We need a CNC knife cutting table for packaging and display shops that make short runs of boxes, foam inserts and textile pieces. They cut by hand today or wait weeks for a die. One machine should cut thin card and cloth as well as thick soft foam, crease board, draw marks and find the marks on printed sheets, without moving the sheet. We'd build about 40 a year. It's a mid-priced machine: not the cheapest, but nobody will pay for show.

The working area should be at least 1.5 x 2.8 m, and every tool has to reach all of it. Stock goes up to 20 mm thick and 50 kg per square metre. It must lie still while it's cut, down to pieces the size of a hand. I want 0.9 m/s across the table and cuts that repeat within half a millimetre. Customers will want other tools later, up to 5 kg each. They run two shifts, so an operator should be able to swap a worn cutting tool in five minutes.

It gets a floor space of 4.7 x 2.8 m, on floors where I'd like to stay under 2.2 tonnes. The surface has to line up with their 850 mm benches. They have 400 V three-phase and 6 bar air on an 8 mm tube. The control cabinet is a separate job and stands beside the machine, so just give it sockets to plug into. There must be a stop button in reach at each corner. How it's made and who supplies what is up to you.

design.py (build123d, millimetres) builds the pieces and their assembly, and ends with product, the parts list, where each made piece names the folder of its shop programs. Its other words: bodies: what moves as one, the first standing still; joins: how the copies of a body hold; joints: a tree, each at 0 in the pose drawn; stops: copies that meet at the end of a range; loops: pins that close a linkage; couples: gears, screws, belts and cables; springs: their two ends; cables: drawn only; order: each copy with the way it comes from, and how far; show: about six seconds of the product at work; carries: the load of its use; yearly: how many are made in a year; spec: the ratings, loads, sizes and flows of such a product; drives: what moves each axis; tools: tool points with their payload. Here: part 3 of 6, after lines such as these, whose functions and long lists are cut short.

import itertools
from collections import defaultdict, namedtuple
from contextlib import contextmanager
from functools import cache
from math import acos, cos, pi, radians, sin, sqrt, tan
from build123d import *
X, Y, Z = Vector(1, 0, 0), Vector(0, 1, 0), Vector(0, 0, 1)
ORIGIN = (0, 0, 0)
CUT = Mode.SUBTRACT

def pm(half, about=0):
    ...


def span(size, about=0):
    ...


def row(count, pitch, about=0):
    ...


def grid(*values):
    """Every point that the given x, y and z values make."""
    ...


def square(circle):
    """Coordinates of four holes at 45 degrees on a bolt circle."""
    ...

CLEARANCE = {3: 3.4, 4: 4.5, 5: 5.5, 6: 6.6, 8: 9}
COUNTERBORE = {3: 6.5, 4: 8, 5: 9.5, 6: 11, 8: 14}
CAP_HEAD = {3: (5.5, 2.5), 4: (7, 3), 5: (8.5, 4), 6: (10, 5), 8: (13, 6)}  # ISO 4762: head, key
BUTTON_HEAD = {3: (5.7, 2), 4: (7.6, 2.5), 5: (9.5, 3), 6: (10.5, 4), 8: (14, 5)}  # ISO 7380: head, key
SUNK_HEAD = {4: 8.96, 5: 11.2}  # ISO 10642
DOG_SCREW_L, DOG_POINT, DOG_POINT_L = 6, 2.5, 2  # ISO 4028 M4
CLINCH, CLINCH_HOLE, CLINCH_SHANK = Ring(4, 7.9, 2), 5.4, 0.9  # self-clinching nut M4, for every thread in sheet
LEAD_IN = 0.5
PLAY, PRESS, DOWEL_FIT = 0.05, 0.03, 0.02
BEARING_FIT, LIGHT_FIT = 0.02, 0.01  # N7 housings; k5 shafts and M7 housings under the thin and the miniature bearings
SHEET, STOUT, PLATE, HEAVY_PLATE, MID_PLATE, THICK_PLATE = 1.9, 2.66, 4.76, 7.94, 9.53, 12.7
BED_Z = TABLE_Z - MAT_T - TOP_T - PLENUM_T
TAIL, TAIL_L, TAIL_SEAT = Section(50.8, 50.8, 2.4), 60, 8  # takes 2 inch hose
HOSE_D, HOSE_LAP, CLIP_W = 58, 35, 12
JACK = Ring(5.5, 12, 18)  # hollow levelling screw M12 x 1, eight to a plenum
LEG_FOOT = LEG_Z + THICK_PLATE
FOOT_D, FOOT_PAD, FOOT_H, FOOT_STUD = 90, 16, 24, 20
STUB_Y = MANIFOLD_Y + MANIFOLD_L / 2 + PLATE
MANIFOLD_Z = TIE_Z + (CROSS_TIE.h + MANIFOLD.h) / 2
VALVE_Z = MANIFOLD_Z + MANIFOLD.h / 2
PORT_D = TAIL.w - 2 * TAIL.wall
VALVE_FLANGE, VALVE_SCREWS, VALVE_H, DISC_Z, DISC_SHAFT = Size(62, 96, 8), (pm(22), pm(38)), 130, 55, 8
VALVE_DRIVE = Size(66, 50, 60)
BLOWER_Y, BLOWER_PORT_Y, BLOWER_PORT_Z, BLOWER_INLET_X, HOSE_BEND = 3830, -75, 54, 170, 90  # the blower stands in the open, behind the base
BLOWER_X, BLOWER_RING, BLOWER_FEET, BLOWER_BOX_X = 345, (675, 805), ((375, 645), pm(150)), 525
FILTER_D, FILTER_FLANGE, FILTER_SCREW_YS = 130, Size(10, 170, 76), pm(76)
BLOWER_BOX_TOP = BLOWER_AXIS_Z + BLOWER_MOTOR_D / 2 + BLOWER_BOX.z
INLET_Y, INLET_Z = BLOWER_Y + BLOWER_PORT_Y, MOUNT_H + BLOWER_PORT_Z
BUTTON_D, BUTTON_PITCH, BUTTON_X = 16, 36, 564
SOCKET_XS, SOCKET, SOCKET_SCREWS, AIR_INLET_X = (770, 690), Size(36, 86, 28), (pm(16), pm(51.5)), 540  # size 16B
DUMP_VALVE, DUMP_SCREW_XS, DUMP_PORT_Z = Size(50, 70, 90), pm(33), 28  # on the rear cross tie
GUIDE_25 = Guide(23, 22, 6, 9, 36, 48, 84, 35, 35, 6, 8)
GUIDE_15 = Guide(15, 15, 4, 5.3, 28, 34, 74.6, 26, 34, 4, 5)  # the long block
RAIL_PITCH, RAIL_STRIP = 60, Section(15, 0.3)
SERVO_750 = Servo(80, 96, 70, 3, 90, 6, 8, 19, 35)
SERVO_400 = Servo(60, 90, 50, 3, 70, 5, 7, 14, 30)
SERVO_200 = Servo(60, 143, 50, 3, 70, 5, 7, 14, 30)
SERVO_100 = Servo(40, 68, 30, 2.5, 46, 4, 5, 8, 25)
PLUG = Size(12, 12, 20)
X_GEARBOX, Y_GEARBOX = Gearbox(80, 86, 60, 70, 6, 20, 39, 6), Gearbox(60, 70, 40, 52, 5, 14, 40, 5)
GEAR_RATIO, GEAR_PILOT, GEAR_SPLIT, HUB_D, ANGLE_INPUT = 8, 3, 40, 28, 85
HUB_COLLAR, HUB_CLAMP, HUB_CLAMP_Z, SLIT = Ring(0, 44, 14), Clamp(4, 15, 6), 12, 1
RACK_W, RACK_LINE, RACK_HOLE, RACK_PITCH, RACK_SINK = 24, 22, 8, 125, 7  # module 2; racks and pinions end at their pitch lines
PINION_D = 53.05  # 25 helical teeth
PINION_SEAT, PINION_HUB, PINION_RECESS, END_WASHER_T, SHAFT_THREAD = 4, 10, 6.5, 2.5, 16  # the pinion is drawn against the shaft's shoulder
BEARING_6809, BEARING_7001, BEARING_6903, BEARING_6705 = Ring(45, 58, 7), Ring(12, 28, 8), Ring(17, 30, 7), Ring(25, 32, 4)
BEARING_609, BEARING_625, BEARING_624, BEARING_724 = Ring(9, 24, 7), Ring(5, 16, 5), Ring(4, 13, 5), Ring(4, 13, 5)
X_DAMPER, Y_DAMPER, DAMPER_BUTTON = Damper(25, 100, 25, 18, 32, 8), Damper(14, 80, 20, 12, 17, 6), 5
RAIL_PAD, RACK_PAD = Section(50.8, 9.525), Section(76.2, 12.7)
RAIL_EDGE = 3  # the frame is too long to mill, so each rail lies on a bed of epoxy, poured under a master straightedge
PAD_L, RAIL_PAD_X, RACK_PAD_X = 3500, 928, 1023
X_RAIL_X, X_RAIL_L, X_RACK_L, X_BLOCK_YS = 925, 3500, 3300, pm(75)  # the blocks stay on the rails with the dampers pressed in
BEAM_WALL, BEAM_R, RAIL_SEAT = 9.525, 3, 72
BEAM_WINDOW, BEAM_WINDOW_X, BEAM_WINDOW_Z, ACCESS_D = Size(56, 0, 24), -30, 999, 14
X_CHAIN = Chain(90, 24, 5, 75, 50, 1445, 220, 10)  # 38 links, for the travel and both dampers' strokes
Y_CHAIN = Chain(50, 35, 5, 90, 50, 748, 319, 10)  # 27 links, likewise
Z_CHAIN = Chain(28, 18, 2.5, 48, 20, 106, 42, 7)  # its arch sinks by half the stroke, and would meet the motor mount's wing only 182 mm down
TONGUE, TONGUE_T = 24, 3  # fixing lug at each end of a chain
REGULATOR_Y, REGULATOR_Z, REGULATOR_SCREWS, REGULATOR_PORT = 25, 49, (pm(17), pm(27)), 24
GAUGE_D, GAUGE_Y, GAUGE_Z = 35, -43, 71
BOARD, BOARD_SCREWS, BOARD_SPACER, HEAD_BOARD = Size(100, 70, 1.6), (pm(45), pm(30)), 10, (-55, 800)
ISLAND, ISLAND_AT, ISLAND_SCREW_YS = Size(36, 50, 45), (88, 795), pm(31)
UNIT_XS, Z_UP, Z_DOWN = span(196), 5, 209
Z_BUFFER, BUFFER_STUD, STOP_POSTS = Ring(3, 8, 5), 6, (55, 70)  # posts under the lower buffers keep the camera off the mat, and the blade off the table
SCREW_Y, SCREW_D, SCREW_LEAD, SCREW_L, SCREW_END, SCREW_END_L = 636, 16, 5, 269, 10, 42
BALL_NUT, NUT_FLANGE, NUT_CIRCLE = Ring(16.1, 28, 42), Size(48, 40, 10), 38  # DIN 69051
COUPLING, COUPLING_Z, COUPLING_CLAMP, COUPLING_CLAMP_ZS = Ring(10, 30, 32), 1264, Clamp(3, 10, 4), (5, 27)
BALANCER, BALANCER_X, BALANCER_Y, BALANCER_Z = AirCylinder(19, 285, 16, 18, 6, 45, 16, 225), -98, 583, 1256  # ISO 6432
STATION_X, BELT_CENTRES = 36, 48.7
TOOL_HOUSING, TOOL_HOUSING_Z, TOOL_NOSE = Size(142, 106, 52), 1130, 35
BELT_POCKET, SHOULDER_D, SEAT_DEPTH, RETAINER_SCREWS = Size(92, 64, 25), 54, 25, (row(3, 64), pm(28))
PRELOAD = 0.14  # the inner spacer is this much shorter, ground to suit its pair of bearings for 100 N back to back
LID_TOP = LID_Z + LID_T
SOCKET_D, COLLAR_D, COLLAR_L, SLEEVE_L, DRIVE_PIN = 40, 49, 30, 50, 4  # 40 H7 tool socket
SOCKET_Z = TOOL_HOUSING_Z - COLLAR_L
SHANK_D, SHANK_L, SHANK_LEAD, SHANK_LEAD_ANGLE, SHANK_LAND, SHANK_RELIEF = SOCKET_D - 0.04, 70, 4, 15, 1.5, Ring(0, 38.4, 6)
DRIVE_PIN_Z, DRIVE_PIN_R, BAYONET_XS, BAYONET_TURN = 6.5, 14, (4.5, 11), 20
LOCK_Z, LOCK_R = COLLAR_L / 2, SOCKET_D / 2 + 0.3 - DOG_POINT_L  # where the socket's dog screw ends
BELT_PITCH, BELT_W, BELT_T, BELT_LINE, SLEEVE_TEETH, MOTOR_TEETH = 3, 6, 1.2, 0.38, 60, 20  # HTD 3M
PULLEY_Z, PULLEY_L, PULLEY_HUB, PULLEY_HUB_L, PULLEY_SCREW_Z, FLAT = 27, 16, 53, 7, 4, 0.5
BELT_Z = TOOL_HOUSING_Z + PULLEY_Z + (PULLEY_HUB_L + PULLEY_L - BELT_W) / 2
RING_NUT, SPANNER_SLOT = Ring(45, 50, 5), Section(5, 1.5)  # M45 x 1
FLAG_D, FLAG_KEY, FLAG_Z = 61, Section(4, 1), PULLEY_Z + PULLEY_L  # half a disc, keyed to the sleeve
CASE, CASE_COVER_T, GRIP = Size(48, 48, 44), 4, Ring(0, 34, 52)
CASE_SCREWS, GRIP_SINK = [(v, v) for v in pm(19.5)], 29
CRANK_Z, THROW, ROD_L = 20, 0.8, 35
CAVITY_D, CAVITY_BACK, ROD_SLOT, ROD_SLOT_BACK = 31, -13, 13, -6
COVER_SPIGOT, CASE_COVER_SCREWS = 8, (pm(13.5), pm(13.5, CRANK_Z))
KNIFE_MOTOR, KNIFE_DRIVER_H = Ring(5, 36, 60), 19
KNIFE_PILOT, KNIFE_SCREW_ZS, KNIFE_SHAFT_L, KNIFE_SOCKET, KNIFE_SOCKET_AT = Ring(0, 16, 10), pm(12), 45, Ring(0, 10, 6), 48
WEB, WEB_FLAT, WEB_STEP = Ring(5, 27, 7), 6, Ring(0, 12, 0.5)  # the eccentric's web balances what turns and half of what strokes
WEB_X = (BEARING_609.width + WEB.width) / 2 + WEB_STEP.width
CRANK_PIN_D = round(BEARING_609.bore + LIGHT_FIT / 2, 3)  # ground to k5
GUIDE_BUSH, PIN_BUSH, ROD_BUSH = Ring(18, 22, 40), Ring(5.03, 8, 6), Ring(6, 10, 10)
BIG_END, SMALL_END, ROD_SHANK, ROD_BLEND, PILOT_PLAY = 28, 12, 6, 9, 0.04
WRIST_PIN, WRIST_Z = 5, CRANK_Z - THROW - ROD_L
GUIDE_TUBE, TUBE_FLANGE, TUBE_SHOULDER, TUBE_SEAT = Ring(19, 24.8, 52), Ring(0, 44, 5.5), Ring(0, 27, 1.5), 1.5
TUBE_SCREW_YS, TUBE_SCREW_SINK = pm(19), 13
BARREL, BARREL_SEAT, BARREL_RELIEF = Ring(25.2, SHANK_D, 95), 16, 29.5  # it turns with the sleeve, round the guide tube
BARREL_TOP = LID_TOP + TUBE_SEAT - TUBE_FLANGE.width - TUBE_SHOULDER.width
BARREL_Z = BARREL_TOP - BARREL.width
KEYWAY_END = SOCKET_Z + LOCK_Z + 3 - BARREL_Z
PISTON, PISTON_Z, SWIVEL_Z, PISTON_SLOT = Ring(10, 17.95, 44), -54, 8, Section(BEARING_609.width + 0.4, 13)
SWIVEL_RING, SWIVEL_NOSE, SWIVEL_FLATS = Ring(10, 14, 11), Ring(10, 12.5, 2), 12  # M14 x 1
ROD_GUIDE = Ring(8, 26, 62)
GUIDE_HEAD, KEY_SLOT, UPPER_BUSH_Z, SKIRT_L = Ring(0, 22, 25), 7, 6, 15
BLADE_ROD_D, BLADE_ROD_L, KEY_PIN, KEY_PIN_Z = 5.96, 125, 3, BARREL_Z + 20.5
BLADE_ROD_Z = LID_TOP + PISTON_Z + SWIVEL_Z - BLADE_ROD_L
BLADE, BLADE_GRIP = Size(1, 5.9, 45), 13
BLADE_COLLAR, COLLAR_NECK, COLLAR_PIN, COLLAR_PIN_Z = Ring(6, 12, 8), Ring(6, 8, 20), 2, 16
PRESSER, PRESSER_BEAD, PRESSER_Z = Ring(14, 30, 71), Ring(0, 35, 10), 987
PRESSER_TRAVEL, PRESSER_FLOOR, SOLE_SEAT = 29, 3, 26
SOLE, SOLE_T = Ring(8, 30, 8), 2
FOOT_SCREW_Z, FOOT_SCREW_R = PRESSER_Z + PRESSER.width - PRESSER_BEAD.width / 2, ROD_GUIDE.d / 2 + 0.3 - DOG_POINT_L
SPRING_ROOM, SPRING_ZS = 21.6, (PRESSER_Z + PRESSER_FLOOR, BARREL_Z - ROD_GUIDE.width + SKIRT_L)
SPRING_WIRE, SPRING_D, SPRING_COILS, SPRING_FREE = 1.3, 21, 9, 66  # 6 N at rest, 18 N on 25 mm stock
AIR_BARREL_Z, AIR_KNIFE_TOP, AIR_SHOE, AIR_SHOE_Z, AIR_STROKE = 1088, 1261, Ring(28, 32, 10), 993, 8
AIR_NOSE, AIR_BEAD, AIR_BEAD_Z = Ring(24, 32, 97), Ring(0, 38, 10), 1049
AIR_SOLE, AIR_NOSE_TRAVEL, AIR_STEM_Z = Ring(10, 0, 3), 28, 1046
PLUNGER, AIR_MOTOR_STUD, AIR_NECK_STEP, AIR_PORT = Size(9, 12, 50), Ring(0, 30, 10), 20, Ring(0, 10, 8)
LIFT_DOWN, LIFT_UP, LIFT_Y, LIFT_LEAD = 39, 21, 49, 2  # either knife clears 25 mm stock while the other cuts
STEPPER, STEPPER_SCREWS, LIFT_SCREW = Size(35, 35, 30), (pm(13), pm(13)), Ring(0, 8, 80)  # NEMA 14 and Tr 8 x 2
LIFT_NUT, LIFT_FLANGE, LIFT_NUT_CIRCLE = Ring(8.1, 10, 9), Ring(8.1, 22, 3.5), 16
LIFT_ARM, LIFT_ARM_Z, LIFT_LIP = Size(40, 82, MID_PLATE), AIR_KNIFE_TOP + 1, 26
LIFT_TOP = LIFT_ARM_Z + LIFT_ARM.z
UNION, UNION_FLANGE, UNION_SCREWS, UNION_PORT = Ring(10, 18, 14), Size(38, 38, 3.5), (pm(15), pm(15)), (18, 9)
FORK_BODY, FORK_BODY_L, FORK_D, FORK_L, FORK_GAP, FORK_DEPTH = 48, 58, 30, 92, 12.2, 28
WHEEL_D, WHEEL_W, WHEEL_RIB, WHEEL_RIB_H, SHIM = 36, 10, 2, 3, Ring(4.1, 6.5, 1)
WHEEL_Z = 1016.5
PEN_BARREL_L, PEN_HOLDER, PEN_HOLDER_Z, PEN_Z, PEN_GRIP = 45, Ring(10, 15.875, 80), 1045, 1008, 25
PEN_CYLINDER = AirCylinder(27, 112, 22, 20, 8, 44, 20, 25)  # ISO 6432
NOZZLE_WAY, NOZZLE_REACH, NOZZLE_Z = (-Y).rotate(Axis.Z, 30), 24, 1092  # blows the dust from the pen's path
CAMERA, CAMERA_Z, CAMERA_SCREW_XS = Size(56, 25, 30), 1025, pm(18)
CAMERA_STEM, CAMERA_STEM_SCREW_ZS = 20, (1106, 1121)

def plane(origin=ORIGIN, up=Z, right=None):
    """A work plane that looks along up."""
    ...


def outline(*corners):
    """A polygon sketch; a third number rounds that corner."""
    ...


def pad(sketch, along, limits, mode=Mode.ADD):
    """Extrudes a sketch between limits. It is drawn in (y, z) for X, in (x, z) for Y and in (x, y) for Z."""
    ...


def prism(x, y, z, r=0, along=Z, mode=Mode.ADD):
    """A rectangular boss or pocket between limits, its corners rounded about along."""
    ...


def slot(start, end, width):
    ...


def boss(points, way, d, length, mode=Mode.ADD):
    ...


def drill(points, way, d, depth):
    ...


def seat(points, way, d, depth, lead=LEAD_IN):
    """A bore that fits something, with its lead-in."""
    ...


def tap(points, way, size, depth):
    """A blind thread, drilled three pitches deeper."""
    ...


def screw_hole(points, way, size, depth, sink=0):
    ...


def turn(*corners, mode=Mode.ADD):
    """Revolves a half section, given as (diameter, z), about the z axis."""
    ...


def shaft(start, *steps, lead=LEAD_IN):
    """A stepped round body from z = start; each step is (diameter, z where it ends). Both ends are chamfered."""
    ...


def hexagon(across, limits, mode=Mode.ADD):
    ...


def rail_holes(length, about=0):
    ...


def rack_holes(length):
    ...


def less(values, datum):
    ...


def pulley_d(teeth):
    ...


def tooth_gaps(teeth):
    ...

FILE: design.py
def make_sleeve_pulley():
    neck = SEAT_DEPTH - PRELOAD - PULLEY_Z
    with BuildPart() as pulley:
        shaft(neck, (COLLAR_D, 1), (PULLEY_HUB, PULLEY_HUB_L), (pulley_d(SLEEVE_TEETH), PULLEY_L), lead=0)
        seat([(0, 0, neck)], Z, BEARING_6809.bore + PLAY, PULLEY_L - neck)
        pad(tooth_gaps(SLEEVE_TEETH), Z, (PULLEY_HUB_L, PULLEY_L), CUT)
        drill([(0, -PULLEY_HUB / 2, PULLEY_SCREW_Z)], Y, 3, PULLEY_HUB / 2)
    return pulley.part


def make_ring_nut():
    with BuildPart() as nut:
        shaft(0, (RING_NUT.d, RING_NUT.width), lead=0.3)
        drill([ORIGIN], Z, RING_NUT.bore, RING_NUT.width)
        prism(pm(RING_NUT.d), span(SPANNER_SLOT.w), (RING_NUT.width - SPANNER_SLOT.h, RING_NUT.width), mode=CUT)
    return nut.part


def make_index_flag():
    """Covers the index switch for half a turn, so that there is one rising edge; its tongue lies in the sleeve's keyway."""
    r = RING_NUT.bore / 2
    with BuildPart() as flag:
        with BuildSketch():
            Circle(FLAG_D / 2)
            split(bisect_by=Plane.YZ)
            Circle(RING_NUT.d / 2)
            Circle(r + 0.1, mode=CUT)
            with Locations((0, -r)):
                Rectangle(FLAG_KEY.w, 2 * FLAG_KEY.h)
        extrude(amount=SHEET)
    return flag.part


# ======================================================================== oscillating knife

def make_crank_case():
    """The motor stands on its left; the crank goes in from the right, its rod through the slot in the floor."""
    left, right = span(CASE.x)
    with BuildPart() as case:
        prism((left, right), span(CASE.y), (0, CASE.z), 2)
        seat([(right, 0, CRANK_Z)], -X, CAVITY_D, right - CAVITY_BACK)
        prism((ROD_SLOT_BACK, right), span(ROD_SLOT), (0, CRANK_Z), mode=CUT)
        seat([ORIGIN], Z, TUBE_FLANGE.d, TUBE_SEAT, 0.3)
        drill([(left, 0, CRANK_Z)], X, KNIFE_PILOT.d, CAVITY_BACK - left)
        screw_hole(grid(left, 0, less(KNIFE_SCREW_ZS, -CRANK_Z)), X, 3, CAVITY_BACK - left)
        screw_hole(grid(0, TUBE_SCREW_YS, CASE.z), -Z, 3, CASE.z, TUBE_SCREW_SINK)
        screw_hole([(x, y, 0) for x, y in CASE_SCREWS], Z, 4, CASE.z)
        tap(grid(right, *CASE_COVER_SCREWS), -X, 3, 8)
        drill([(0, 0, CASE.z)], -Z, 5, CASE.z - CRANK_Z)
    return case.part


def make_crank_cover():
    """Its spigot centres it in the case, and holds the third bearing of the motor shaft."""
    end = [(-COVER_SPIGOT, 0, 0)]
    with BuildPart() as cover:
        prism((0, CASE_COVER_T), span(CASE.y - 4), less((0.5, CASE.z), CRANK_Z), 2, X)
        boss([ORIGIN], -X, CAVITY_D - PILOT_PLAY, COVER_SPIGOT)
        seat(end, X, BEARING_625.d - LIGHT_FIT, BEARING_625.width, 0.3)
        drill(end, X, 12, BEARING_625.width + 1)
        screw_hole(grid(0, CASE_COVER_SCREWS[0], less(CASE_COVER_SCREWS[1], CRANK_Z)), X, 3, CASE_COVER_T)
    return cover.part


def make_knife_grip():
    """The knife is drawn from its socket by it."""
    with BuildPart() as grip:
        shaft(0, (GRIP.d, GRIP.width), lead=1)
        screw_hole([(0, 0, GRIP.width)], -Z, 5, GRIP.width, GRIP_SINK)
    return grip.part


def make_guide_tube():
    """Hangs under the crank case, with the piston's bush inside it and the barrel's bearing round it."""
    end, shoulder, under = -GUIDE_TUBE.width, BARREL_TOP - LID_TOP, TUBE_SEAT - TUBE_FLANGE.width
    journal, flange, start = BEARING_6705.bore + LIGHT_FIT, TUBE_FLANGE.d - PILOT_PLAY, shoulder - BEARING_6705.width
    with BuildPart() as tube:
        turn((0, end), (GUIDE_TUBE.d - 0.6, end), (GUIDE_TUBE.d, end + 0.3), (GUIDE_TUBE.d, start - 2), (journal, start), (journal, shoulder), (TUBE_SHOULDER.d, shoulder),
             (TUBE_SHOULDER.d, under), (flange, under), (flange, TUBE_SEAT - 0.3), (flange - 0.6, TUBE_SEAT), (0, TUBE_SEAT))
        drill([(0, 0, end)], Z, GUIDE_TUBE.bore, TUBE_SEAT - end)
        seat([(0, 0, end)], Z, GUIDE_BUSH.d - PRESS, GUIDE_BUSH.width, 0.3)
        drill(grid(0, TUBE_SCREW_YS, TUBE_SEAT), -Z, 3, TUBE_FLANGE.width)
    return tube.part


def make_eccentric():
    """Its origin lies in the crank bearing; the shaft and the heavy side of the web lie toward +x."""
    half, (start, end) = BEARING_609.width / 2, span(WEB.width, WEB_X)
    with BuildPart() as ring:
        shaft(-half, (CRANK_PIN_D, half), (WEB_STEP.d, start), (WEB.d, end), lead=0.3)
        prism((-WEB.d, -WEB_FLAT), pm(WEB.d), (start, end), mode=CUT)
        drill([(THROW, 0, -half)], Z, WEB.bore, half + end)
        drill([(-WEB_FLAT, 0, WEB_X)], X, 3, WEB_FLAT)
    return ring.part


def make_connecting_rod():
    t = BEARING_609.width
    with BuildPart() as rod:
        with BuildSketch() as sketch:
            Circle(BIG_END / 2)
            Rectangle(ROD_L, ROD_SHANK, align=(Align.MIN, Align.CENTER))
            with Locations((ROD_L, 0)):
                Circle(SMALL_END / 2)
            fillet([v for v in sketch.vertices() if abs(abs(v.Y) - ROD_SHANK / 2) < 0.01], ROD_BLEND)
        extrude(amount=t)
        seat([(0, 0, t)], -Z, BEARING_609.d - PRESS, t, 0.3)  # R7, which still grips when the rod is warm
        drill([(ROD_L, 0, 0)], Z, PIN_BUSH.d - PRESS, t)
    return rod.part


def make_piston():
    with BuildPart() as piston:
        shaft(0, (PISTON.d, PISTON.width))
        drill([ORIGIN], Z, PISTON.bore, PISTON.width)
        drill([ORIGIN], Z, BEARING_724.d, SWIVEL_Z + 2 * BEARING_724.width)
        drill([ORIGIN], Z, SWIVEL_RING.d, SWIVEL_Z - 0.5)
        prism(pm(PISTON.d), span(PISTON_SLOT.w), (PISTON.width - PISTON_SLOT.h, PISTON.width), mode=CUT)
        drill([(0, -PISTON.d / 2, WRIST_Z - PISTON_Z)], Y, WRIST_PIN - DOWEL_FIT, PISTON.d)
    return piston.part


def make_swivel_ring():
    """Screws into the piston and clamps the pair of swivel bearings, which takes the stroke both ways without play."""
    end = SWIVEL_Z - SWIVEL_RING.width
    with BuildPart() as ring:
        shaft(end, (SWIVEL_RING.d, SWIVEL_Z - SWIVEL_NOSE.width), (SWIVEL_NOSE.d, SWIVEL_Z), lead=0.3)
        drill([(0, 0, end)], Z, SWIVEL_RING.bore, SWIVEL_RING.width)
        for y in pm(SWIVEL_FLATS):
            prism(pm(SWIVEL_RING.d), span(SWIVEL_FLATS, y), (end, 0), mode=CUT)
    return ring.part


def make_blade_rod():
    """The blade lies on the flat at its end, and butts on the step."""
    with BuildPart() as rod:
        shaft(0, (BLADE_ROD_D, BLADE_ROD_L), lead=0.3)
        tap([(0, 0, BLADE_ROD_L)], -Z, 4, 8)
        prism((-BLADE.x / 2, BLADE_ROD_D), pm(BLADE_ROD_D), (0, BLADE_GRIP), mode=CUT)
        drill([(-BLADE_ROD_D / 2, 0, COLLAR_PIN_Z)], X, COLLAR_PIN - DOWEL_FIT, BLADE_ROD_D)
        drill([(-BLADE_ROD_D / 2, 0, KEY_PIN_Z - BLADE_ROD_Z)], X, KEY_PIN - DOWEL_FIT, BLADE_ROD_D)
    return rod.part

def make_blade_collar():
    """Its bore closes the blade's pocket, and seats the blade's back and edge over the whole grip."""
    with BuildPart() as collar:
        shaft(0, (BLADE_COLLAR.d, BLADE_COLLAR.width), (COLLAR_NECK.d, COLLAR_NECK.width), lead=0.3)
        drill([ORIGIN], Z, BLADE_COLLAR.bore, COLLAR_NECK.width)
        drill([(0, 0, BLADE_COLLAR.width / 2)], X, 4, BLADE_COLLAR.d)
        drill([(-COLLAR_NECK.d / 2, 0, COLLAR_PIN_Z)], X, COLLAR_PIN, COLLAR_NECK.d)
    return collar.part


def make_knife_barrel():
    """The knife's 40 mm shank. Its keyway is open below, and slides over the socket's dog screw."""
    top, lead = BARREL.width, BARREL.d - 2 * SHANK_LEAD * tan(radians(SHANK_LEAD_ANGLE))
    with BuildPart() as barrel:
        turn((0, 0), (lead, 0), (BARREL.d, SHANK_LEAD), (BARREL.d, top - LEAD_IN), (BARREL.d - 2 * LEAD_IN, top), (0, top))
        seat([(0, 0, top)], -Z, BEARING_6705.d + PILOT_PLAY, BEARING_6705.width, 0.3)
        drill([(0, 0, top)], -Z, BARREL_RELIEF, BEARING_6705.width + 3)
        drill([(0, 0, top)], -Z, BARREL.bore, top - BARREL_SEAT)
        seat([ORIGIN], Z, GUIDE_HEAD.d - PRESS, BARREL_SEAT)
        pad(slot((0, -DOG_POINT), (0, KEYWAY_END), DOG_POINT + PLAY), Y, (-SOCKET_D, -LOCK_R), CUT)
    return barrel.part


def make_rod_guide():
    """Hangs in the barrel by its head, whose slot turns the blade rod. The foot slides on its neck, and the foot's spring sits in its skirt."""
    end, top, screw = -ROD_GUIDE.width, GUIDE_HEAD.width, FOOT_SCREW_Z - BARREL_Z
    with BuildPart() as guide:
        shaft(end, (ROD_GUIDE.d - 2 * PLAY, 0), (GUIDE_HEAD.d, top))
        drill([(0, 0, top)], -Z, ROD_GUIDE.bore, top - end)
        seat([(0, 0, end)], Z, SPRING_ROOM, SKIRT_L)
        seat([(0, 0, end + SKIRT_L)], Z, ROD_BUSH.d - PRESS, ROD_BUSH.width)
        seat([(0, 0, top)], -Z, ROD_BUSH.d - PRESS, top - UPPER_BUSH_Z)
        prism(pm(GUIDE_HEAD.d), span(KEY_PIN + PLAY), (top - KEY_SLOT, top), mode=CUT)
        pad(slot((0, screw), (0, screw + PRESSER_TRAVEL), DOG_POINT + 0.1), X, (-ROD_GUIDE.d, 0.4 - FOOT_SCREW_R), CUT)
        drill([(-ROD_GUIDE.d / 2, 0, BLADE_ROD_Z + COLLAR_PIN_Z - BARREL_Z)], X, COLLAR_PIN + 1.5, ROD_GUIDE.d)  # for the drift of the collar's pin
    return guide.part


def make_presser_foot():
    top = PRESSER.width
    with BuildPart() as foot:
        shaft(0, (SOLE_SEAT, SOLE.width - SOLE_T), (PRESSER.d, top - PRESSER_BEAD.width), (PRESSER_BEAD.d, top))
        drill([ORIGIN], Z, PRESSER.bore, top)
        drill([(0, 0, top)], -Z, SPRING_ROOM, top - PRESSER_FLOOR)
        seat([(0, 0, top)], -Z, ROD_GUIDE.d, ROD_GUIDE.width)
        drill([(0, 0, FOOT_SCREW_Z - PRESSER_Z)], -X, 4, PRESSER_BEAD.d)
        drill([(0, 0, BLADE_ROD_Z + BLADE_COLLAR.width / 2 + THROW - PRESSER_Z)], X, 5.5, PRESSER.d)  # key to the blade's set screw
    return foot.part


def make_glide_sole():
    with BuildPart() as sole:
        turn((0, 0), (SOLE.d - 3, 0), (SOLE.d, 1.5), (SOLE.d, SOLE.width - LEAD_IN), (SOLE.d - 2 * LEAD_IN, SOLE.width), (0, SOLE.width))
        drill([ORIGIN], Z, SOLE.bore, SOLE_T)
        seat([(0, 0, SOLE.width)], -Z, SOLE_SEAT - 0.1, SOLE.width - SOLE_T, 0.3)
    return sole.part


def make_foot_spring():
    length = SPRING_ZS[1] - SPRING_ZS[0]
    with BuildPart() as spring:
        boss([ORIGIN], Z, SPRING_D, length)
        drill([ORIGIN], Z, SPRING_D - 2 * SPRING_WIRE, length)
    return spring.part


def make_lift_arm():
    """Joins the lift's nut to the bearing on the air knife's neck, which lies on its origin."""
    top = LIFT_ARM.z
    with BuildPart() as arm:
        prism(span(LIFT_ARM.x), less((0, LIFT_ARM.y), LIFT_ARM.x / 2), (0, top), 5)
        drill([ORIGIN], Z, LIFT_LIP, top)
        seat([(0, 0, top)], -Z, BEARING_6903.d - LIGHT_FIT, BEARING_6903.width, 0.3)
        drill([(0, LIFT_Y, 0)], Z, LIFT_NUT.d + 0.5, top)
        drill(grid(*UNION_SCREWS, 0) + grid(square(LIFT_NUT_CIRCLE), less(square(LIFT_NUT_CIRCLE), -LIFT_Y), 0), Z, 3, top)
    return arm.part


# ======================================================================== creasing wheel, pen and camera

def tool_body(*corners):
    """A turned tool; its shank has a lead, and a relief behind a short land, so that it can't jam on its way into the socket."""
    land = SHANK_L - SHANK_LEAD
    low, high = land - SHANK_LAND - SHANK_RELIEF.width, land - SHANK_LAND
    turn(*corners, (SHANK_D, low), (SHANK_RELIEF.d, low), (SHANK_RELIEF.d, high), (SHANK_D, high), (SHANK_D, land),
         (SHANK_D - 2 * SHANK_LEAD * tan(radians(SHANK_LEAD_ANGLE)), SHANK_L), (0, SHANK_L))
    drill([(0, -SOCKET_D / 2, DRIVE_PIN_Z)], Y, DRIVE_PIN - DOWEL_FIT, 8)
    drill([(0, -SOCKET_D / 2, LOCK_Z)], Y, DOG_POINT, SOCKET_D / 2 - LOCK_R)


def make_crease_fork():
    with BuildPart() as fork:
        tool_body((0, -FORK_L), (FORK_D - 2 * LEAD_IN, -FORK_L), (FORK_D, LEAD_IN - FORK_L), (FORK_D, -FORK_BODY_L), (FORK_BODY, -FORK_BODY_L), (FORK_BODY, 0), (SHANK_D, 0))
        prism(span(FORK_GAP), pm(FORK_D), (-FORK_L, FORK_DEPTH - FORK_L), mode=CUT)
        drill([(-FORK_D / 2, 0, WHEEL_Z - SOCKET_Z)], X, BEARING_624.bore - DOWEL_FIT, FORK_D)
    return fork.part


def make_crease_wheel():
    rim, side, rib, edge = WHEEL_D - 2 * WHEEL_RIB_H, WHEEL_W / 2, WHEEL_RIB / 2, 0.6
    half = [(rim - 2 * LEAD_IN, side), (rim, side - LEAD_IN), (rim, rib + 1), (WHEEL_D - 2 * edge, rib), (WHEEL_D, rib - edge)]
    with BuildPart() as wheel:
        turn((0, side), *half, *((d, -z) for d, z in reversed(half)), (0, -side))
        seat([(0, 0, side)], -Z, BEARING_624.d - LIGHT_FIT, WHEEL_W, 0.3)
    return wheel.part


def make_pen_barrel():
    with BuildPart() as barrel:
        shaft(-PEN_BARREL_L, (COLLAR_D, 0), (BEARING_6809.d - PLAY, SEAT_DEPTH), (COLLAR_D, PULLEY_Z))
        seat([(0, 0, -PEN_BARREL_L)], Z, 16, PEN_BARREL_L + PULLEY_Z)
        drill([(0, 0, PULLEY_Z)], -Z, PEN_CYLINDER.nose, PEN_CYLINDER.nose_l + 3)  # M22 x 1.5, ISO 6432
        drill([(0, 0, PULLEY_Z)], -Z, PEN_CYLINDER.nose - 1.5, PEN_CYLINDER.nose_l + 8)
        tap([NOZZLE_WAY * (COLLAR_D / 2) + Z * (NOZZLE_Z - TOOL_HOUSING_Z)], -NOZZLE_WAY, 5, 7)
    return barrel.part


def make_pen_holder():
    with BuildPart() as holder:
        shaft(0, (PEN_HOLDER.d, PEN_HOLDER.width))
        tap([(0, 0, PEN_HOLDER.width)], -Z, PEN_CYLINDER.rod, 15)
        drill([ORIGIN], Z, PEN_HOLDER.bore, PEN_GRIP)
        drill([(0, 0, PEN_GRIP / 2)], -Y, 3, PEN_HOLDER.d)
    return holder.part


def make_camera_bracket():
    wide, stem, low, top = CAMERA.x / 2, CAMERA_STEM / 2, CAMERA.z / 2, TOOL_HOUSING_Z - 2 - CAMERA_Z
    half = [(wide, -low, 3), (wide, low, 3), (stem, low, 3), (stem, top, 3)]
    with BuildPart() as bracket:
        pad(outline(*half, *((-x, z, r) for x, z, r in reversed(half))), Y, (-MID_PLATE, 0))
        screw_hole(grid(CAMERA_SCREW_XS, 0, 0), -Y, 3, MID_PLATE)
        screw_hole(grid(0, 0, less(CAMERA_STEM_SCREW_ZS, CAMERA_Z)), -Y, 4, MID_PLATE)
    return bracket.part


def make_driver_board():
    with BuildPart() as board:
        prism(span(BOARD.x), span(BOARD.y), (0, BOARD.z))
        drill(grid(*BOARD_SCREWS, 0), Z, 3.2, BOARD.z)
    return board.part


# ======================================================================== bought: fasteners and bearings

def shank(d, length):
    tip = min(0.12 * d, 0.6)
    return [(0, -length), (d - 2 * tip, -length), (d, tip - length)]


def make_cap_screw(d, length):
    head, key = CAP_HEAD[d]
    with BuildPart() as screw:
        turn(*shank(d, length), (d, 0), (head, 0), (head, 0.9 * d), (0.9 * head, d), (0, d))
        hexagon(key, (0.45 * d, d), CUT)
    return screw.part


def make_button_screw(d, length):
    head, key = BUTTON_HEAD[d]
    with BuildPart() as screw:
        turn(*shank(d, length), (d, 0), (head, 0), (0.93 * head, 0.2 * d), (0.47 * head, 0.55 * d), (0, 0.55 * d))
        hexagon(key, (0.15 * d, d), CUT)
    return screw.part


def make_sunk_screw(d, length):
    with BuildPart() as screw:
        turn(*shank(d, length), (d, (d - SUNK_HEAD[d]) / 2), (SUNK_HEAD[d], 0), (0, 0))
        hexagon(0.6 * d, (-0.45 * d, 0), CUT)
    return screw.part


def make_set_screw(d, length):
    with BuildPart() as screw:
        turn(*shank(d, length), (d, 0), (0, 0))
        hexagon(d / 2, (-0.4 * length, 0), CUT)
    return screw.part


def make_dog_screw():
    """Its origin lies on its point."""
    with BuildPart() as screw:
        shaft(0, (DOG_POINT, DOG_POINT_L), (4, DOG_SCREW_L), lead=0.2)
        hexagon(2, (DOG_SCREW_L - 2, DOG_SCREW_L), CUT)
    return screw.part


def make_levelling_screw():
    with BuildPart() as screw:
        shaft(0, (JACK.d, JACK.width))
        drill([ORIGIN], Z, JACK.bore, JACK.width)
        hexagon(6, (JACK.width - 6, JACK.width), CUT)
    return screw.part


def make_nut(d, across, height):
    with BuildPart() as nut:
        hexagon(across, (0, height))
        drill([ORIGIN], Z, d, height)
    return nut.part


def make_clinch_nut():
    with BuildPart() as nut:
        shaft(-CLINCH_SHANK, (CLINCH_HOLE, 0), (CLINCH.d, CLINCH.width), lead=0)
        drill([(0, 0, -CLINCH_SHANK)], Z, CLINCH.bore, CLINCH_SHANK + CLINCH.width)
    return nut.part


def make_pin(d, length):
    with BuildPart() as pin:
        shaft(0, (d, length), lead=d / 10)
    return pin.part


def make_ring(bore, d, width):
    with BuildPart() as ring:
        shaft(0, (d, width), lead=0.3 if width > 2 else 0)
        drill([ORIGIN], Z, bore, width)
    return ring.part


def race_d(bearing):
    return bearing.bore + 0.32 * (bearing.d - bearing.bore)


def make_inner_ring(bearing):
    return make_ring(bearing.bore, race_d(bearing), bearing.width)


def make_outer_ring(bearing):
    return make_ring(race_d(bearing) + PLAY, bearing.d, bearing.width)


def make_spacer(d, across, length):
    with BuildPart() as spacer:
        hexagon(across, (0, length))
        boss([ORIGIN], -Z, d, d + 3)
        drill([(0, 0, length)], -Z, d, 2 * d + 1)
    return spacer.part


def make_hole_plug():
    tip = -BEAM_WALL - 3
    with BuildPart() as plug:
        turn((0, 1), (ACCESS_D + 3, 1, 0.5), (ACCESS_D + 3, 0), (ACCESS_D, 0), (ACCESS_D, -BEAM_WALL), (ACCESS_D + 1, -BEAM_WALL),
             (ACCESS_D - 1, tip), (ACCESS_D - 2.4, tip), (ACCESS_D - 2.4, 0), (0, 0))
        prism(span(4), pm(ACCESS_D), (tip, 0), mode=CUT)
        prism(pm(ACCESS_D), span(4), (tip, 0), mode=CUT)
    return plug.part


def make_levelling_foot():
    with BuildPart() as foot:
        turn((0, 0), (FOOT_D, 0, 2), (FOOT_D, FOOT_PAD, 3), (FOOT_STUD, FOOT_PAD), (FOOT_STUD, 2 * LEG_FOOT), (0, 2 * LEG_FOOT))
        hexagon(24, (FOOT_PAD, FOOT_H))
    return foot.part


def make_z_buffer():
    with BuildPart() as buffer:
        shaft(-BUFFER_STUD, (Z_BUFFER.bore, 0), (Z_BUFFER.d, Z_BUFFER.width))
    return buffer.part


def damper_body(damper):
    start = -DAMPER_BUTTON - damper.stroke
    return (start - damper.length, start)


def make_damper(damper):
    """Its origin lies on the button."""
    tail, face = damper_body(damper)
    with BuildPart() as body:
        shaft(tail, (damper.d, face), (damper.d / 3, -DAMPER_BUTTON), (damper.button, 0))
    return body.part


# ======================================================================== bought: guides and drives

def rail_profile(guide, play=0):
    side, top, groove = guide.w / 2 + play, guide.h + play, guide.w / 9
    half = [(side, 0), (side, 0.35 * guide.h + play), (side - groove, 0.5 * guide.h + play), (side - groove, 0.65 * guide.h - play), (side, 0.8 * guide.h - play), (side, top)]
    return outline(*half, *((-y, z) for y, z in reversed(half)))


def make_rail(guide, length):
    with BuildPart() as rail:
        pad(rail_profile(guide), X, span(length))
        screw_hole(grid(rail_holes(length), 0, guide.h), -Z, guide.screw, guide.h, guide.sink)
        if guide != GUIDE_15:
            prism(span(length), span(RAIL_STRIP.w), (guide.h - RAIL_STRIP.h, guide.h), mode=CUT)
    return rail.part


def make_rail_strip(length):
    with BuildPart() as strip:
        prism(span(length), span(RAIL_STRIP.w), (-RAIL_STRIP.h, 0))
    return strip.part


def make_rail_bed():
    """Its origin lies under the rail, which is pushed against its edge."""
    inner, outer = span(RAIL_PAD.w, RAIL_PAD_X - X_RAIL_X)
    with BuildPart() as bed:
        prism((inner, outer), span(X_RAIL_L), (RAIL_PAD.h - RACK_PAD.h, 0))
        prism((inner, -GUIDE_25.w / 2), span(X_RAIL_L), (0, RAIL_EDGE))
        screw_hole(grid(0, rail_holes(X_RAIL_L), 0), -Z, GUIDE_25.screw, RACK_PAD.h)
    return bed.part


def block_screws(guide):
    return grid(span(guide.along), span(guide.across), guide.height)


def make_guide_block(guide):
    body, low = 0.72 * guide.block_l, guide.h / 4
    with BuildPart() as block:
        prism(span(body), span(guide.block_w), (low, guide.height))
        prism(span(guide.block_l), span(guide.block_w - 1), (low + 0.5, guide.height - 1), 2, X)
        pad(rail_profile(guide, PLAY / 2), X, span(guide.block_l), CUT)
        boss([(guide.block_l / 2, 0, (guide.h + guide.height) / 2)], X, 5, 5)  # grease nipple
        drill(block_screws(guide), -Z, guide.block_screw, guide.thread)
    return block.part


def make_rack(length):
    with BuildPart() as rack:
        prism(span(length), (0, RACK_LINE), (0, RACK_W))
        screw_hole(grid(rack_holes(length), RACK_HOLE, RACK_W), -Z, 6, RACK_W, RACK_SINK)
    return rack.part


def keyway(gearbox, limits, mode):
    prism((0, gearbox.shaft / 2 + 0.4 * gearbox.key), span(gearbox.key), limits, mode=mode)


def make_pinion(gearbox):
    """Its origin lies on the gearbox's face."""
    top = gearbox.shaft_l
    with BuildPart() as pinion:
        shaft(PINION_SEAT, (gearbox.shaft + PINION_HUB, top - RACK_W), (PINION_D - 0.2, top), lead=1)
        seat([(0, 0, PINION_SEAT)], Z, gearbox.shaft, top)  # H7
        drill([(0, 0, top)], -Z, gearbox.shaft + PINION_HUB, PINION_RECESS)
        keyway(gearbox, (0, top), CUT)  # DIN 6885
    return pinion.part


def make_end_washer(gearbox):
    return make_ring(CLEARANCE[gearbox.screw], gearbox.shaft + PINION_HUB - 2, END_WASHER_T)


def shaft_end(gearbox):
    return (0, 0, gearbox.shaft_l - PINION_RECESS - 0.5)


def flange_screws(servo, z=0):
    return grid(square(servo.circle), square(servo.circle), z)


def make_servo(servo):
    half, relief = servo.flange / 2, servo.circle / sqrt(8) - servo.screw
    with BuildPart() as motor:
        prism(pm(half), pm(half), (-servo.length, 0), 3)
        chamfer(motor.edges().group_by(Axis.Z)[0], 2)
        for x, y in grid(pm(relief + half), pm(relief + half)):
            prism(pm(half, x), pm(half, y), (-servo.length, -servo.ear), servo.screw, Z, CUT)
        for y in pm(PLUG.y / 2 + 1):
            prism((half - 1, half + PLUG.x), span(PLUG.y, y), (-2 * PLUG.z, -PLUG.z), 2)  # keyed sockets: power and encoder
        boss([ORIGIN], Z, servo.pilot, servo.pilot_h)
        screw_hole(flange_screws(servo), -Z, servo.screw, servo.ear)
        drill([(0, 0, servo.pilot_h)], -Z, servo.shaft + 2 * PLAY, servo.pilot_h + servo.flange)
    return motor.part


def make_servo_shaft(servo, flat=0):
    with BuildPart() as rotor:
        shaft(PLAY - servo.flange, (servo.shaft, servo.shaft_l))
        if flat:
            prism((servo.shaft / 2 - flat, servo.shaft), pm(servo.shaft), (2 * servo.pilot_h, servo.shaft_l), mode=CUT)
    return rotor.part


def gearbox_screws(gearbox):
    return grid(square(gearbox.circle), square(gearbox.circle), 0)


def gearbox_output_face(gearbox, depth):
    boss([ORIGIN], Z, gearbox.pilot, GEAR_PILOT)
    drill([(0, 0, GEAR_PILOT)], -Z, gearbox.shaft + PINION_HUB / 2 + 2 * PLAY, GEAR_PILOT + depth)
    drill(gearbox_screws(gearbox), -Z, gearbox.screw, 2 * gearbox.screw)


def slit_clamp(clamp, z, width):
    """Slits a hub toward +x, for a screw that comes from -y."""
    reach = 2 * clamp.offset
    prism((0, reach), span(SLIT), span(width, z), mode=CUT)
    screw_hole([(clamp.offset, -reach, z)], Y, clamp.screw, reach, reach - clamp.seat)
    drill([(clamp.offset, 0, z)], Y, clamp.screw, reach)


def gearbox_input_face(flange, servo, depth):
    """The motor's pilot, the room for the clamping hub, and the hole for its key."""
    drill([flange.origin], flange.z_dir, servo.pilot, servo.pilot_h + 1)
    drill([flange.origin], flange.z_dir, HUB_COLLAR.d + 2, HUB_CLAMP_Z + HUB_COLLAR.width / 2 + 1)
    drill([flange.origin], flange.z_dir, HUB_D + 2 * PLAY, depth)
    drill([flange.from_local_coords((HUB_CLAMP.offset, 0, HUB_CLAMP_Z))], -flange.y_dir, COUNTERBORE[HUB_CLAMP.screw], servo.flange)


X_FLANGE, Y_FLANGE = plane((0, 0, -X_GEARBOX.length), Z, Y), plane((0, ANGLE_INPUT, -GEAR_SPLIT), -Y, Z)


def make_x_gearbox():
    box, servo = X_GEARBOX, SERVO_750
    with BuildPart() as case:
        boss([ORIGIN], -Z, box.d - 1, box.length)
        prism(span(servo.flange), span(servo.flange), (-box.length, servo.shaft_l - box.length), 3)
        gearbox_output_face(box, GEAR_SPLIT)
        gearbox_input_face(X_FLANGE, servo, box.length - GEAR_SPLIT)
        drill(flange_screws(servo, -box.length), Z, servo.screw, 15)
    return case.part


ANGLE_SCREWS = grid(square(SERVO_400.circle), ANGLE_INPUT, less(square(SERVO_400.circle), GEAR_SPLIT))
ANGLE_HUB_END = Y_GEARBOX.shaft / 2


def make_y_gearbox():
    box, servo = Y_GEARBOX, SERVO_400
    with BuildPart() as case:
        boss([ORIGIN], -Z, box.d - 1, GEAR_SPLIT)
        prism(span(servo.flange), (-box.d / 2, ANGLE_INPUT), span(servo.flange, -GEAR_SPLIT), 3, Y)
        gearbox_output_face(box, GEAR_SPLIT)
        gearbox_input_face(Y_FLANGE, servo, ANGLE_INPUT - ANGLE_HUB_END)
        drill(ANGLE_SCREWS, -Y, servo.screw, 12)
    return case.part


def make_gearbox_input(servo, depth):
    start, end = span(HUB_COLLAR.width, HUB_CLAMP_Z)
    with BuildPart() as hub:
        shaft(start, (HUB_COLLAR.d, end), (HUB_D, depth - PLAY))
        drill([ORIGIN], Z, servo.shaft, servo.shaft_l + 1)
        slit_clamp(HUB_CLAMP, HUB_CLAMP_Z, 2 * HUB_COLLAR.width)
    return hub.part


def make_gearbox_output(gearbox):
    *_, end = shaft_end(gearbox)
    with BuildPart() as output:
        shaft(PLAY - GEAR_SPLIT, (gearbox.shaft + PINION_HUB / 2, PINION_SEAT), (gearbox.shaft, end))
        keyway(gearbox, (PINION_SEAT + 2, end - 2), Mode.ADD)
        drill([shaft_end(gearbox)], -Z, gearbox.screw, SHAFT_THREAD)
    return output.part


LOCK_NUT_Z, LOCK_NUT_H = 2 * BEARING_7001.width, 10


def make_ball_screw():
    with BuildPart() as screw:
        shaft(-SCREW_L, (SCREW_D, 0), (BEARING_7001.bore, LOCK_NUT_Z + LOCK_NUT_H + 1), (SCREW_END, SCREW_END_L))
    return screw.part


def make_ball_nut():
    with BuildPart() as nut:
        shaft(NUT_FLANGE.z - BALL_NUT.width, (BALL_NUT.d, 0), (NUT_FLANGE.x, NUT_FLANGE.z))
        prism(pm(NUT_FLANGE.x), span(NUT_FLANGE.y), pm(BALL_NUT.width), mode=Mode.INTERSECT)
        drill([(0, 0, NUT_FLANGE.z)], -Z, BALL_NUT.bore, BALL_NUT.width)
        screw_hole(grid(square(NUT_CIRCLE), square(NUT_CIRCLE), 0), Z, 5, NUT_FLANGE.z)
    return nut.part


def make_lock_nut():
    with BuildPart() as nut:
        boss([ORIGIN], Z, SCREW_D, LOCK_NUT_H)
        hexagon(19, (3, LOCK_NUT_H))
        drill([ORIGIN], Z, BEARING_7001.bore, LOCK_NUT_H)
    return nut.part


def make_coupling():
    third = COUPLING.width / 3
    with BuildPart() as coupling:
        shaft(0, (COUPLING.d, third), (COUPLING.d - 4, 2 * third), (COUPLING.d, COUPLING.width))
        drill([ORIGIN], Z, COUPLING.bore, COUPLING.width)
        drill([(0, 0, COUPLING.width)], -Z, SERVO_200.shaft, COUPLING.width / 2 + 1)
        for z in COUPLING_CLAMP_ZS:
            slit_clamp(COUPLING_CLAMP, z, third + 1)
    return coupling.part


MOTOR_PULLEY_Z = LID_TOP - BELT_Z - BELT_W / 2  # middle of the teeth, from the motor's flange
MOTOR_PULLEY_HUB, MOTOR_PULLEY_SCREW = 15, MOTOR_PULLEY_Z - 9


def make_motor_pulley():
    start, end = span(BELT_W + 3, MOTOR_PULLEY_Z)
    with BuildPart() as pulley:
        shaft(start - 8, (MOTOR_PULLEY_HUB, start - 1), (pulley_d(MOTOR_TEETH) + 4, start), (pulley_d(MOTOR_TEETH), end), lead=0)
        pad(tooth_gaps(MOTOR_TEETH), Z, (start, end), CUT)
        boss([(0, 0, end)], Z, pulley_d(MOTOR_TEETH) + 4, 1)
        drill([ORIGIN], Z, SERVO_100.shaft, end + 1)
        drill([(0, 0, MOTOR_PULLEY_SCREW)], X, 3, MOTOR_PULLEY_HUB)
    return pulley.part


def belt_line(wheels, over):
    """The face that a taut line encloses, over the tips of wheels listed anticlockwise as (x, y, teeth)."""
    centres, radii = [Vector(x, y) for x, y, _ in wheels], [pulley_d(teeth) / 2 + over for *_, teeth in wheels]
    normals = []
    for k in range(len(wheels)):
        gap = centres[k] - centres[k - 1]
        normals.append(gap.normalized().rotate(Axis.Z, -acos((radii[k - 1] - radii[k]) / gap.length) * 180 / pi))
    with BuildSketch() as sketch:
        with BuildLine():
            for k, normal in enumerate(normals):
                run = Line(centres[k - 1] + normal * radii[k - 1], centres[k] + normal * radii[k])
                TangentArc(run @ 1, centres[k] + normals[(k + 1) % len(wheels)] * radii[k], tangent=run % 1)
        make_face()
    return sketch.sketch


def make_belt(sleeves):
    wheels = [(2 * STATION_X * k, 0, SLEEVE_TEETH) for k in range(sleeves)] + [(0, BELT_CENTRES, MOTOR_TEETH)]
    with BuildPart() as belt:
        pad(belt_line(wheels, BELT_T), Z, (0, BELT_W))
        pad(belt_line(wheels, 0), Z, (0, BELT_W), CUT)
    return belt.part


@cache
def chain_sketches(chain):
    """Side links and cross bars of an energy chain, round its bend's centre: the runs go along +x, the fixed one at -y."""
    r, h, bar_t = chain.radius, chain.h / 2, 0.6 * chain.wall
    with BuildLine() as path:
        Line((chain.fixed_run, -r), (0, -r))
        ThreePointArc((0, -r), (-r, 0), (0, r))
        Line((0, r), (chain.moving_run, r))
    line = path.wire()
    steps = 2 * round(line.length / chain.pitch)
    spots = [plane(line @ (k / steps), Z, line % (k / steps)).location for k in range(steps)]
    with BuildSketch() as links:
        Circle(r + h)
        Circle(r - h, mode=CUT)
        split(bisect_by=Plane.YZ, keep=Keep.BOTTOM)
        for run, y in ((chain.fixed_run, -r), (chain.moving_run, r)):
            with Locations((run / 2, y)):
                Rectangle(run, chain.h)
        with Locations(*spots[2::2]), Locations(*grid(0, row(3, h))):
            RegularPolygon(h / 3, 4, mode=CUT)
    with BuildSketch() as bars:
        with Locations(*spots[1::2]), Locations(*grid(0, pm(h - bar_t / 2 - 0.5))):
            Rectangle(0.6 * chain.pitch, bar_t)
    return links.sketch, bars.sketch


def make_chain_part(chain, moving):
    links, bars = chain_sketches(chain)
    outside = chain == X_CHAIN or (chain == Y_CHAIN and not moving)
    run, side = (chain.moving_run, 1) if moving else (chain.fixed_run, -1)
    lug = side * (chain.radius + (1 if outside else -1) * (chain.h - TONGUE_T) / 2)
    reach = chain.fixed_run + 2 * chain.radius
    x, y = (chain.moving_run - chain.pitch, 0) if chain == Z_CHAIN else (-reach, chain.h / 2 - chain.radius + PLAY)
    with BuildPart() as part:
        pad(bars, Z, span(chain.w - chain.wall))
        for z in span(chain.w - chain.wall):
            pad(links, Z, span(chain.wall, z))
        prism((x, reach), (y, reach), pm(chain.w), mode=Mode.INTERSECT if moving else CUT)
        prism((run - 6, run), span(TONGUE_T, lug), span(chain.w))
        prism((run, run + TONGUE), span(TONGUE_T, lug), span(chain.w - 2 * chain.wall))
        drill(grid(run + TONGUE / 2, lug - TONGUE_T / 2, pm(chain.screws)), Y, CLEARANCE[4], TONGUE_T)
    return part.solids().sort_by(SortBy.VOLUME)[-1]


# ======================================================================== bought: tools, air and vacuum

def make_knife_motor():
    """Its driver lies toward -x, and its keyed socket toward +x."""
    half, length = KNIFE_MOTOR.d / 2, KNIFE_MOTOR.width
    with BuildPart() as motor:
        prism(pm(half), pm(half), (-length, 0), 4)
        prism((-half - KNIFE_DRIVER_H, 0), pm(half - 1), (1 - length, -1), 2)
        shaft(-1, (KNIFE_PILOT.d, KNIFE_PILOT.width))
        boss([(0, 0, -KNIFE_SOCKET_AT)], X, KNIFE_SOCKET.d, half + KNIFE_SOCKET.width)
        drill([(0, 0, KNIFE_PILOT.width)], -Z, KNIFE_MOTOR.bore + 2 * PLAY, KNIFE_PILOT.width + KNIFE_MOTOR.d)
        drill(grid(KNIFE_SCREW_ZS, 0, 0), -Z, 3, 7)
    return motor.part


def make_knife_motor_shaft():
    d = KNIFE_MOTOR.bore
    with BuildPart() as rotor:
        shaft(PLAY - KNIFE_MOTOR.d, (d - 0.02, KNIFE_SHAFT_L))
        prism((d / 2 - FLAT, d), pm(d), span(WEB.width, CASE.x / 2 + WEB_X), mode=CUT)
    return rotor.part


def make_blade():
    (edge, back), t, length = span(BLADE.y), BLADE.x / 2, BLADE.z
    heel = length - BLADE_GRIP - 2
    rake = Vector(0, -BLADE.y, heel).normalized()
    with BuildPart() as blade:
        pad(outline((back, 0), (back, length), (edge, length), (edge, heel)), X, pm(t))
        for side in pm(1):
            bevel = outline((side * 0.02, 0), (side * 0.02, -1), (side * 2 * t, -1), (side * 2 * t, 3))
            extrude(plane((0, back, 0), rake, X) * bevel, length, both=True, mode=CUT)
    return blade.part


AIR_BLADE_TIP = AIR_SHOE_Z + AIR_STROKE  # over its whole stroke it hides in the shoe
AIR_BLADE_TOP = AIR_BLADE_TIP + BLADE.z - SOCKET_Z
AIR_BLADE_SCREW = (BLADE.x / 2, 0, AIR_BLADE_TOP - BLADE_GRIP / 2)


def make_air_knife_barrel():
    """Slides in its sleeve, whose dog screw runs in the keyway. Its stem guides the plunger and the nose."""
    mouth, stem, roof = less((AIR_BARREL_Z, AIR_STEM_Z, AIR_SHOE_Z + AIR_SHOE.width + AIR_NOSE.width + AIR_NOSE_TRAVEL), SOCKET_Z)
    with BuildPart() as barrel:
        shaft(mouth, (SHANK_D, LID_TOP - SOCKET_Z))
        drill([(0, 0, mouth)], Z, AIR_NOSE.d + 2 * PLAY, roof - mouth)
        boss([(0, 0, stem)], Z, AIR_NOSE.bore - 2 * PLAY, roof - stem)
        pad(slot((0, LOCK_Z - LIFT_UP), (0, LOCK_Z + LIFT_DOWN), DOG_POINT + PLAY), Y, (-SOCKET_D, 0.4 - LOCK_R), CUT)
        prism(span(PLUNGER.x + PLAY), span(PLUNGER.y + PLAY), (stem, PLUNGER.z), 1, Z, CUT)
        drill([(0, 0, LID_TOP - SOCKET_Z)], -Z, AIR_MOTOR_STUD.d, AIR_MOTOR_STUD.width + 2)
    return barrel.part


def make_air_knife_nose():
    """The barrel's own spring pushes it out; its origin lies under the shoe."""
    bead, top = AIR_BEAD_Z - AIR_SHOE_Z, AIR_SHOE.width + AIR_NOSE.width
    with BuildPart() as nose:
        shaft(AIR_SOLE.width, (AIR_SHOE.bore, AIR_SHOE.width), (AIR_NOSE.d, bead), (AIR_BEAD.d, bead + AIR_BEAD.width), (AIR_NOSE.d, top))
        drill([ORIGIN], Z, AIR_NOSE.bore, top)
        drill([Z * (SOCKET_Z - AIR_SHOE_Z) + AIR_BLADE_SCREW], X, 4.5, AIR_NOSE.d)  # key to the blade's set screw
    return nose.part


def make_air_knife_shoe():
    with BuildPart() as shoe:
        shaft(0, (AIR_SHOE.d, AIR_SHOE.width))
        drill([(0, 0, AIR_SOLE.width)], Z, AIR_SHOE.bore, AIR_SHOE.width)
        drill([ORIGIN], Z, AIR_SOLE.bore, AIR_SOLE.width)
    return shoe.part


AIR_NECK_TOP = LIFT_TOP - 0.3 - LID_TOP


def make_air_knife_motor():
    ribs = [step for z in row(4, 14, 34) for step in ((SHANK_D, z), (SHANK_D - 5, z + 4))]
    with BuildPart() as motor:
        shaft(-AIR_MOTOR_STUD.width, (AIR_MOTOR_STUD.d, 0), *ribs, (SHANK_D, AIR_KNIFE_TOP - LID_TOP),
              (AIR_NECK_STEP, LIFT_TOP - BEARING_6903.width - LID_TOP), (BEARING_6903.bore, AIR_NECK_TOP))
        drill([(0, 0, AIR_NECK_TOP)], -Z, AIR_PORT.d, AIR_PORT.width + 2)
    return motor.part


def make_air_knife_plunger():
    with BuildPart() as plunger:
        prism(span(PLUNGER.x), span(PLUNGER.y), (AIR_BLADE_TOP - BLADE_GRIP, PLUNGER.z), 1)
        prism(span(BLADE.x), span(BLADE.y), (AIR_BLADE_TOP - BLADE_GRIP, AIR_BLADE_TOP), mode=CUT)
        drill([AIR_BLADE_SCREW], X, 3, PLUNGER.x)
    return plunger.part


def make_union_stem():
    with BuildPart() as stem:
        shaft(-AIR_PORT.width, (AIR_PORT.d, 0), (AIR_NECK_STEP, 0.3), (LIFT_LIP - 2, 1.5), (UNION.bore, UNION.width - 2 - PLAY))
    return stem.part


def make_rotary_union():
    reach, z = UNION_PORT
    with BuildPart() as union:
        prism(span(UNION_FLANGE.x), span(UNION_FLANGE.y), (0, UNION_FLANGE.z), 4)
        shaft(0, (UNION.d, UNION.width))
        boss([(0, 0, z)], X, 9, reach)
        drill([ORIGIN], Z, LIFT_LIP, 2)
        drill([ORIGIN], Z, UNION.bore + PLAY, UNION.width - 2)
        screw_hole(grid(*UNION_SCREWS, 0), Z, 3, UNION_FLANGE.z)
    return union.part


def make_lift_motor():
    with BuildPart() as motor:
        prism(span(STEPPER.x), span(STEPPER.y), (0, STEPPER.z), 3)
        prism((-STEPPER.x / 2 - 5, 0), span(PLUG.y), (2, 10))  # keyed socket
        drill([(0, 0, 2)], Z, LIFT_SCREW.d + 2 * PLAY, STEPPER.z)
        screw_hole(grid(*STEPPER_SCREWS, 0), Z, 3, STEPPER.z)
    return motor.part


def make_lift_screw():
    with BuildPart() as screw:
        shaft(2 + PLAY, (LIFT_SCREW.d, STEPPER.z + LIFT_SCREW.width))
    return screw.part

def make_lift_nut():
    with BuildPart() as nut:
        shaft(-LIFT_NUT.width, (LIFT_NUT.d, 0), (LIFT_FLANGE.d, LIFT_FLANGE.width), lead=0.3)
        drill([(0, 0, LIFT_FLANGE.width)], -Z, LIFT_NUT.bore, LIFT_FLANGE.width + LIFT_NUT.width)
        screw_hole(grid(square(LIFT_NUT_CIRCLE), square(LIFT_NUT_CIRCLE), 0), Z, 3, LIFT_FLANGE.width)
    return nut.part


def make_blow_nozzle():
    """A stud elbow along z, whose mouth looks along +x."""
    with BuildPart() as nozzle:
        shaft(-5, (5, 0), (9, NOZZLE_REACH + 4.5))
        boss([(-8, 0, NOZZLE_REACH)], X, 7, 16)
        drill([(-8, 0, NOZZLE_REACH)], X, 2, 16)
    return nozzle.part


def make_air_cylinder(cylinder):
    cap = 24
    with BuildPart() as body:
        shaft(-cylinder.nose_l, (cylinder.nose, 0), (cylinder.d, cap), (cylinder.d - 2, cylinder.length - cap), (cylinder.d, cylinder.length))
        boss([(0, 0, cylinder.length - cap / 2)], X, 10, cylinder.d / 2 + 10)  # elbow fitting
        if cylinder == BALANCER:
            boss([(0, 0, cap / 2)], Y, 10, cylinder.d / 2 + 10)  # rod side
        drill([(0, 0, -cylinder.nose_l)], Z, cylinder.rod + 2 * PLAY, cylinder.nose_l + cylinder.stroke + cap)
    return body.part


def make_cylinder_rod(cylinder):
    with BuildPart() as rod:
        shaft(-cylinder.rod_out, (cylinder.rod, cylinder.stroke + (24 if cylinder == PEN_CYLINDER else 22 - Z_UP)))
    return rod.part


def make_pen():
    with BuildPart() as pen:
        turn((0, 0), (1, 0), (PEN_HOLDER.bore, 12), (PEN_HOLDER.bore, PEN_HOLDER_Z + PEN_GRIP - PEN_Z), (0, PEN_HOLDER_Z + PEN_GRIP - PEN_Z))
    return pen.part


def make_camera():
    with BuildPart() as camera:
        prism(span(CAMERA.x), (-CAMERA.y, 0), span(CAMERA.z), 3)
        boss([(10, -CAMERA.y / 2, 0)], -Z, 18, CAMERA.z / 2 + 3)  # lens
        boss([(-16, -CAMERA.y / 2, 0)], -Z, 10, CAMERA.z / 2 + 3)  # laser
        drill(grid(CAMERA_SCREW_XS, 0, 0), -Y, 3, 8)
    return camera.part


def make_regulator():
    with BuildPart() as regulator:
        prism(span(44), span(64), (0, 4), 4)
        shaft(-16, (REGULATOR_PORT, 0), (42, 34), (20, 46), (36, 76), lead=2)
        boss([(0, 0, 20)], -X, 12, 24)
        boss([(-24, 0, 20)], -X, 26, 12)  # gauge
        screw_hole(grid(*REGULATOR_SCREWS, 0), Z, 4, 4)
    return regulator.part


def make_pressure_gauge():
    with BuildPart() as gauge:
        shaft(-16, (BUTTON_D, 0), (GAUGE_D, 14), lead=1)
        drill([(0, 0, 14)], -Z, GAUGE_D - 6, 1)
    return gauge.part


def make_dump_valve():
    with BuildPart() as valve:
        prism(pm(DUMP_SCREW_XS[1] + 8), span(DUMP_VALVE.x), (0, 4), 4)
        prism(span(DUMP_VALVE.x), span(DUMP_VALVE.y), (0, DUMP_VALVE.z), 4)
        boss([(0, 0, DUMP_VALVE.z)], Z, 22, 40)  # silencer
        screw_hole(grid(DUMP_SCREW_XS, 0, 0), Z, 5, 4)
    return valve.part


def make_valve_island():
    with BuildPart() as island:
        prism(span(ISLAND.x), span(ISLAND.y + 24), (0, 4), 3)
        for y in row(3, ISLAND.y / 3):
            prism(span(ISLAND.x), span(ISLAND.y / 3 - 1, y), (0, ISLAND.z))
        screw_hole(grid(0, ISLAND_SCREW_YS, 0), Z, 4, 4)
    return island.part


def make_zone_valve():
    body = VALVE_FLANGE.x - 2
    with BuildPart() as valve:
        prism(span(VALVE_FLANGE.x), span(VALVE_FLANGE.y), (0, VALVE_FLANGE.z), 6)
        shaft(0, (body, VALVE_H - HOSE_LAP), (TAIL.w, VALVE_H))
        prism((body / 2 - 3, body / 2 + VALVE_DRIVE.x), span(VALVE_DRIVE.y), span(VALVE_DRIVE.z, DISC_Z), 5, X)
        drill([ORIGIN], Z, PORT_D, VALVE_H)
        drill([(3 - body / 2, 0, DISC_Z)], X, DISC_SHAFT + PLAY, body)
        screw_hole(grid(*VALVE_SCREWS, 0), Z, 5, VALVE_FLANGE.z)
    return valve.part


def make_valve_disc():
    reach = VALVE_FLANGE.x / 2 - 4 - PLAY
    with BuildPart() as disc:
        Sphere((PORT_D - PLAY) / 2, rotation=(90, 0, 0))
        prism(pm(PORT_D), span(4), pm(PORT_D), mode=Mode.INTERSECT)
        boss([(-reach, 0, 0)], X, DISC_SHAFT, 2 * reach + 6)
    return disc.part


HOSE_Z = VALVE_Z + VALVE_H - HOSE_LAP
TAIL_Z = BED_Z + TAIL_SEAT - TAIL_L
FILTER_SCREWS = grid(BLOWER_X, less(FILTER_SCREW_YS, -BLOWER_PORT_Y), BLOWER_PORT_Z)
BLOWER_SOCKET_SCREWS = grid(less(SOCKET_SCREWS[0], -BLOWER_BOX_X), SOCKET_SCREWS[1], BLOWER_BOX_TOP)
HOSE_START, HOSE_END = Vector(0, STUB_Y + TAIL_L - HOSE_LAP, MANIFOLD_Z), Vector(BLOWER_INLET_X + HOSE_LAP, INLET_Y, INLET_Z)


def make_hose(length):
    return make_ring(TAIL.w - PLAY, HOSE_D, length)  # pushed tight over its tails
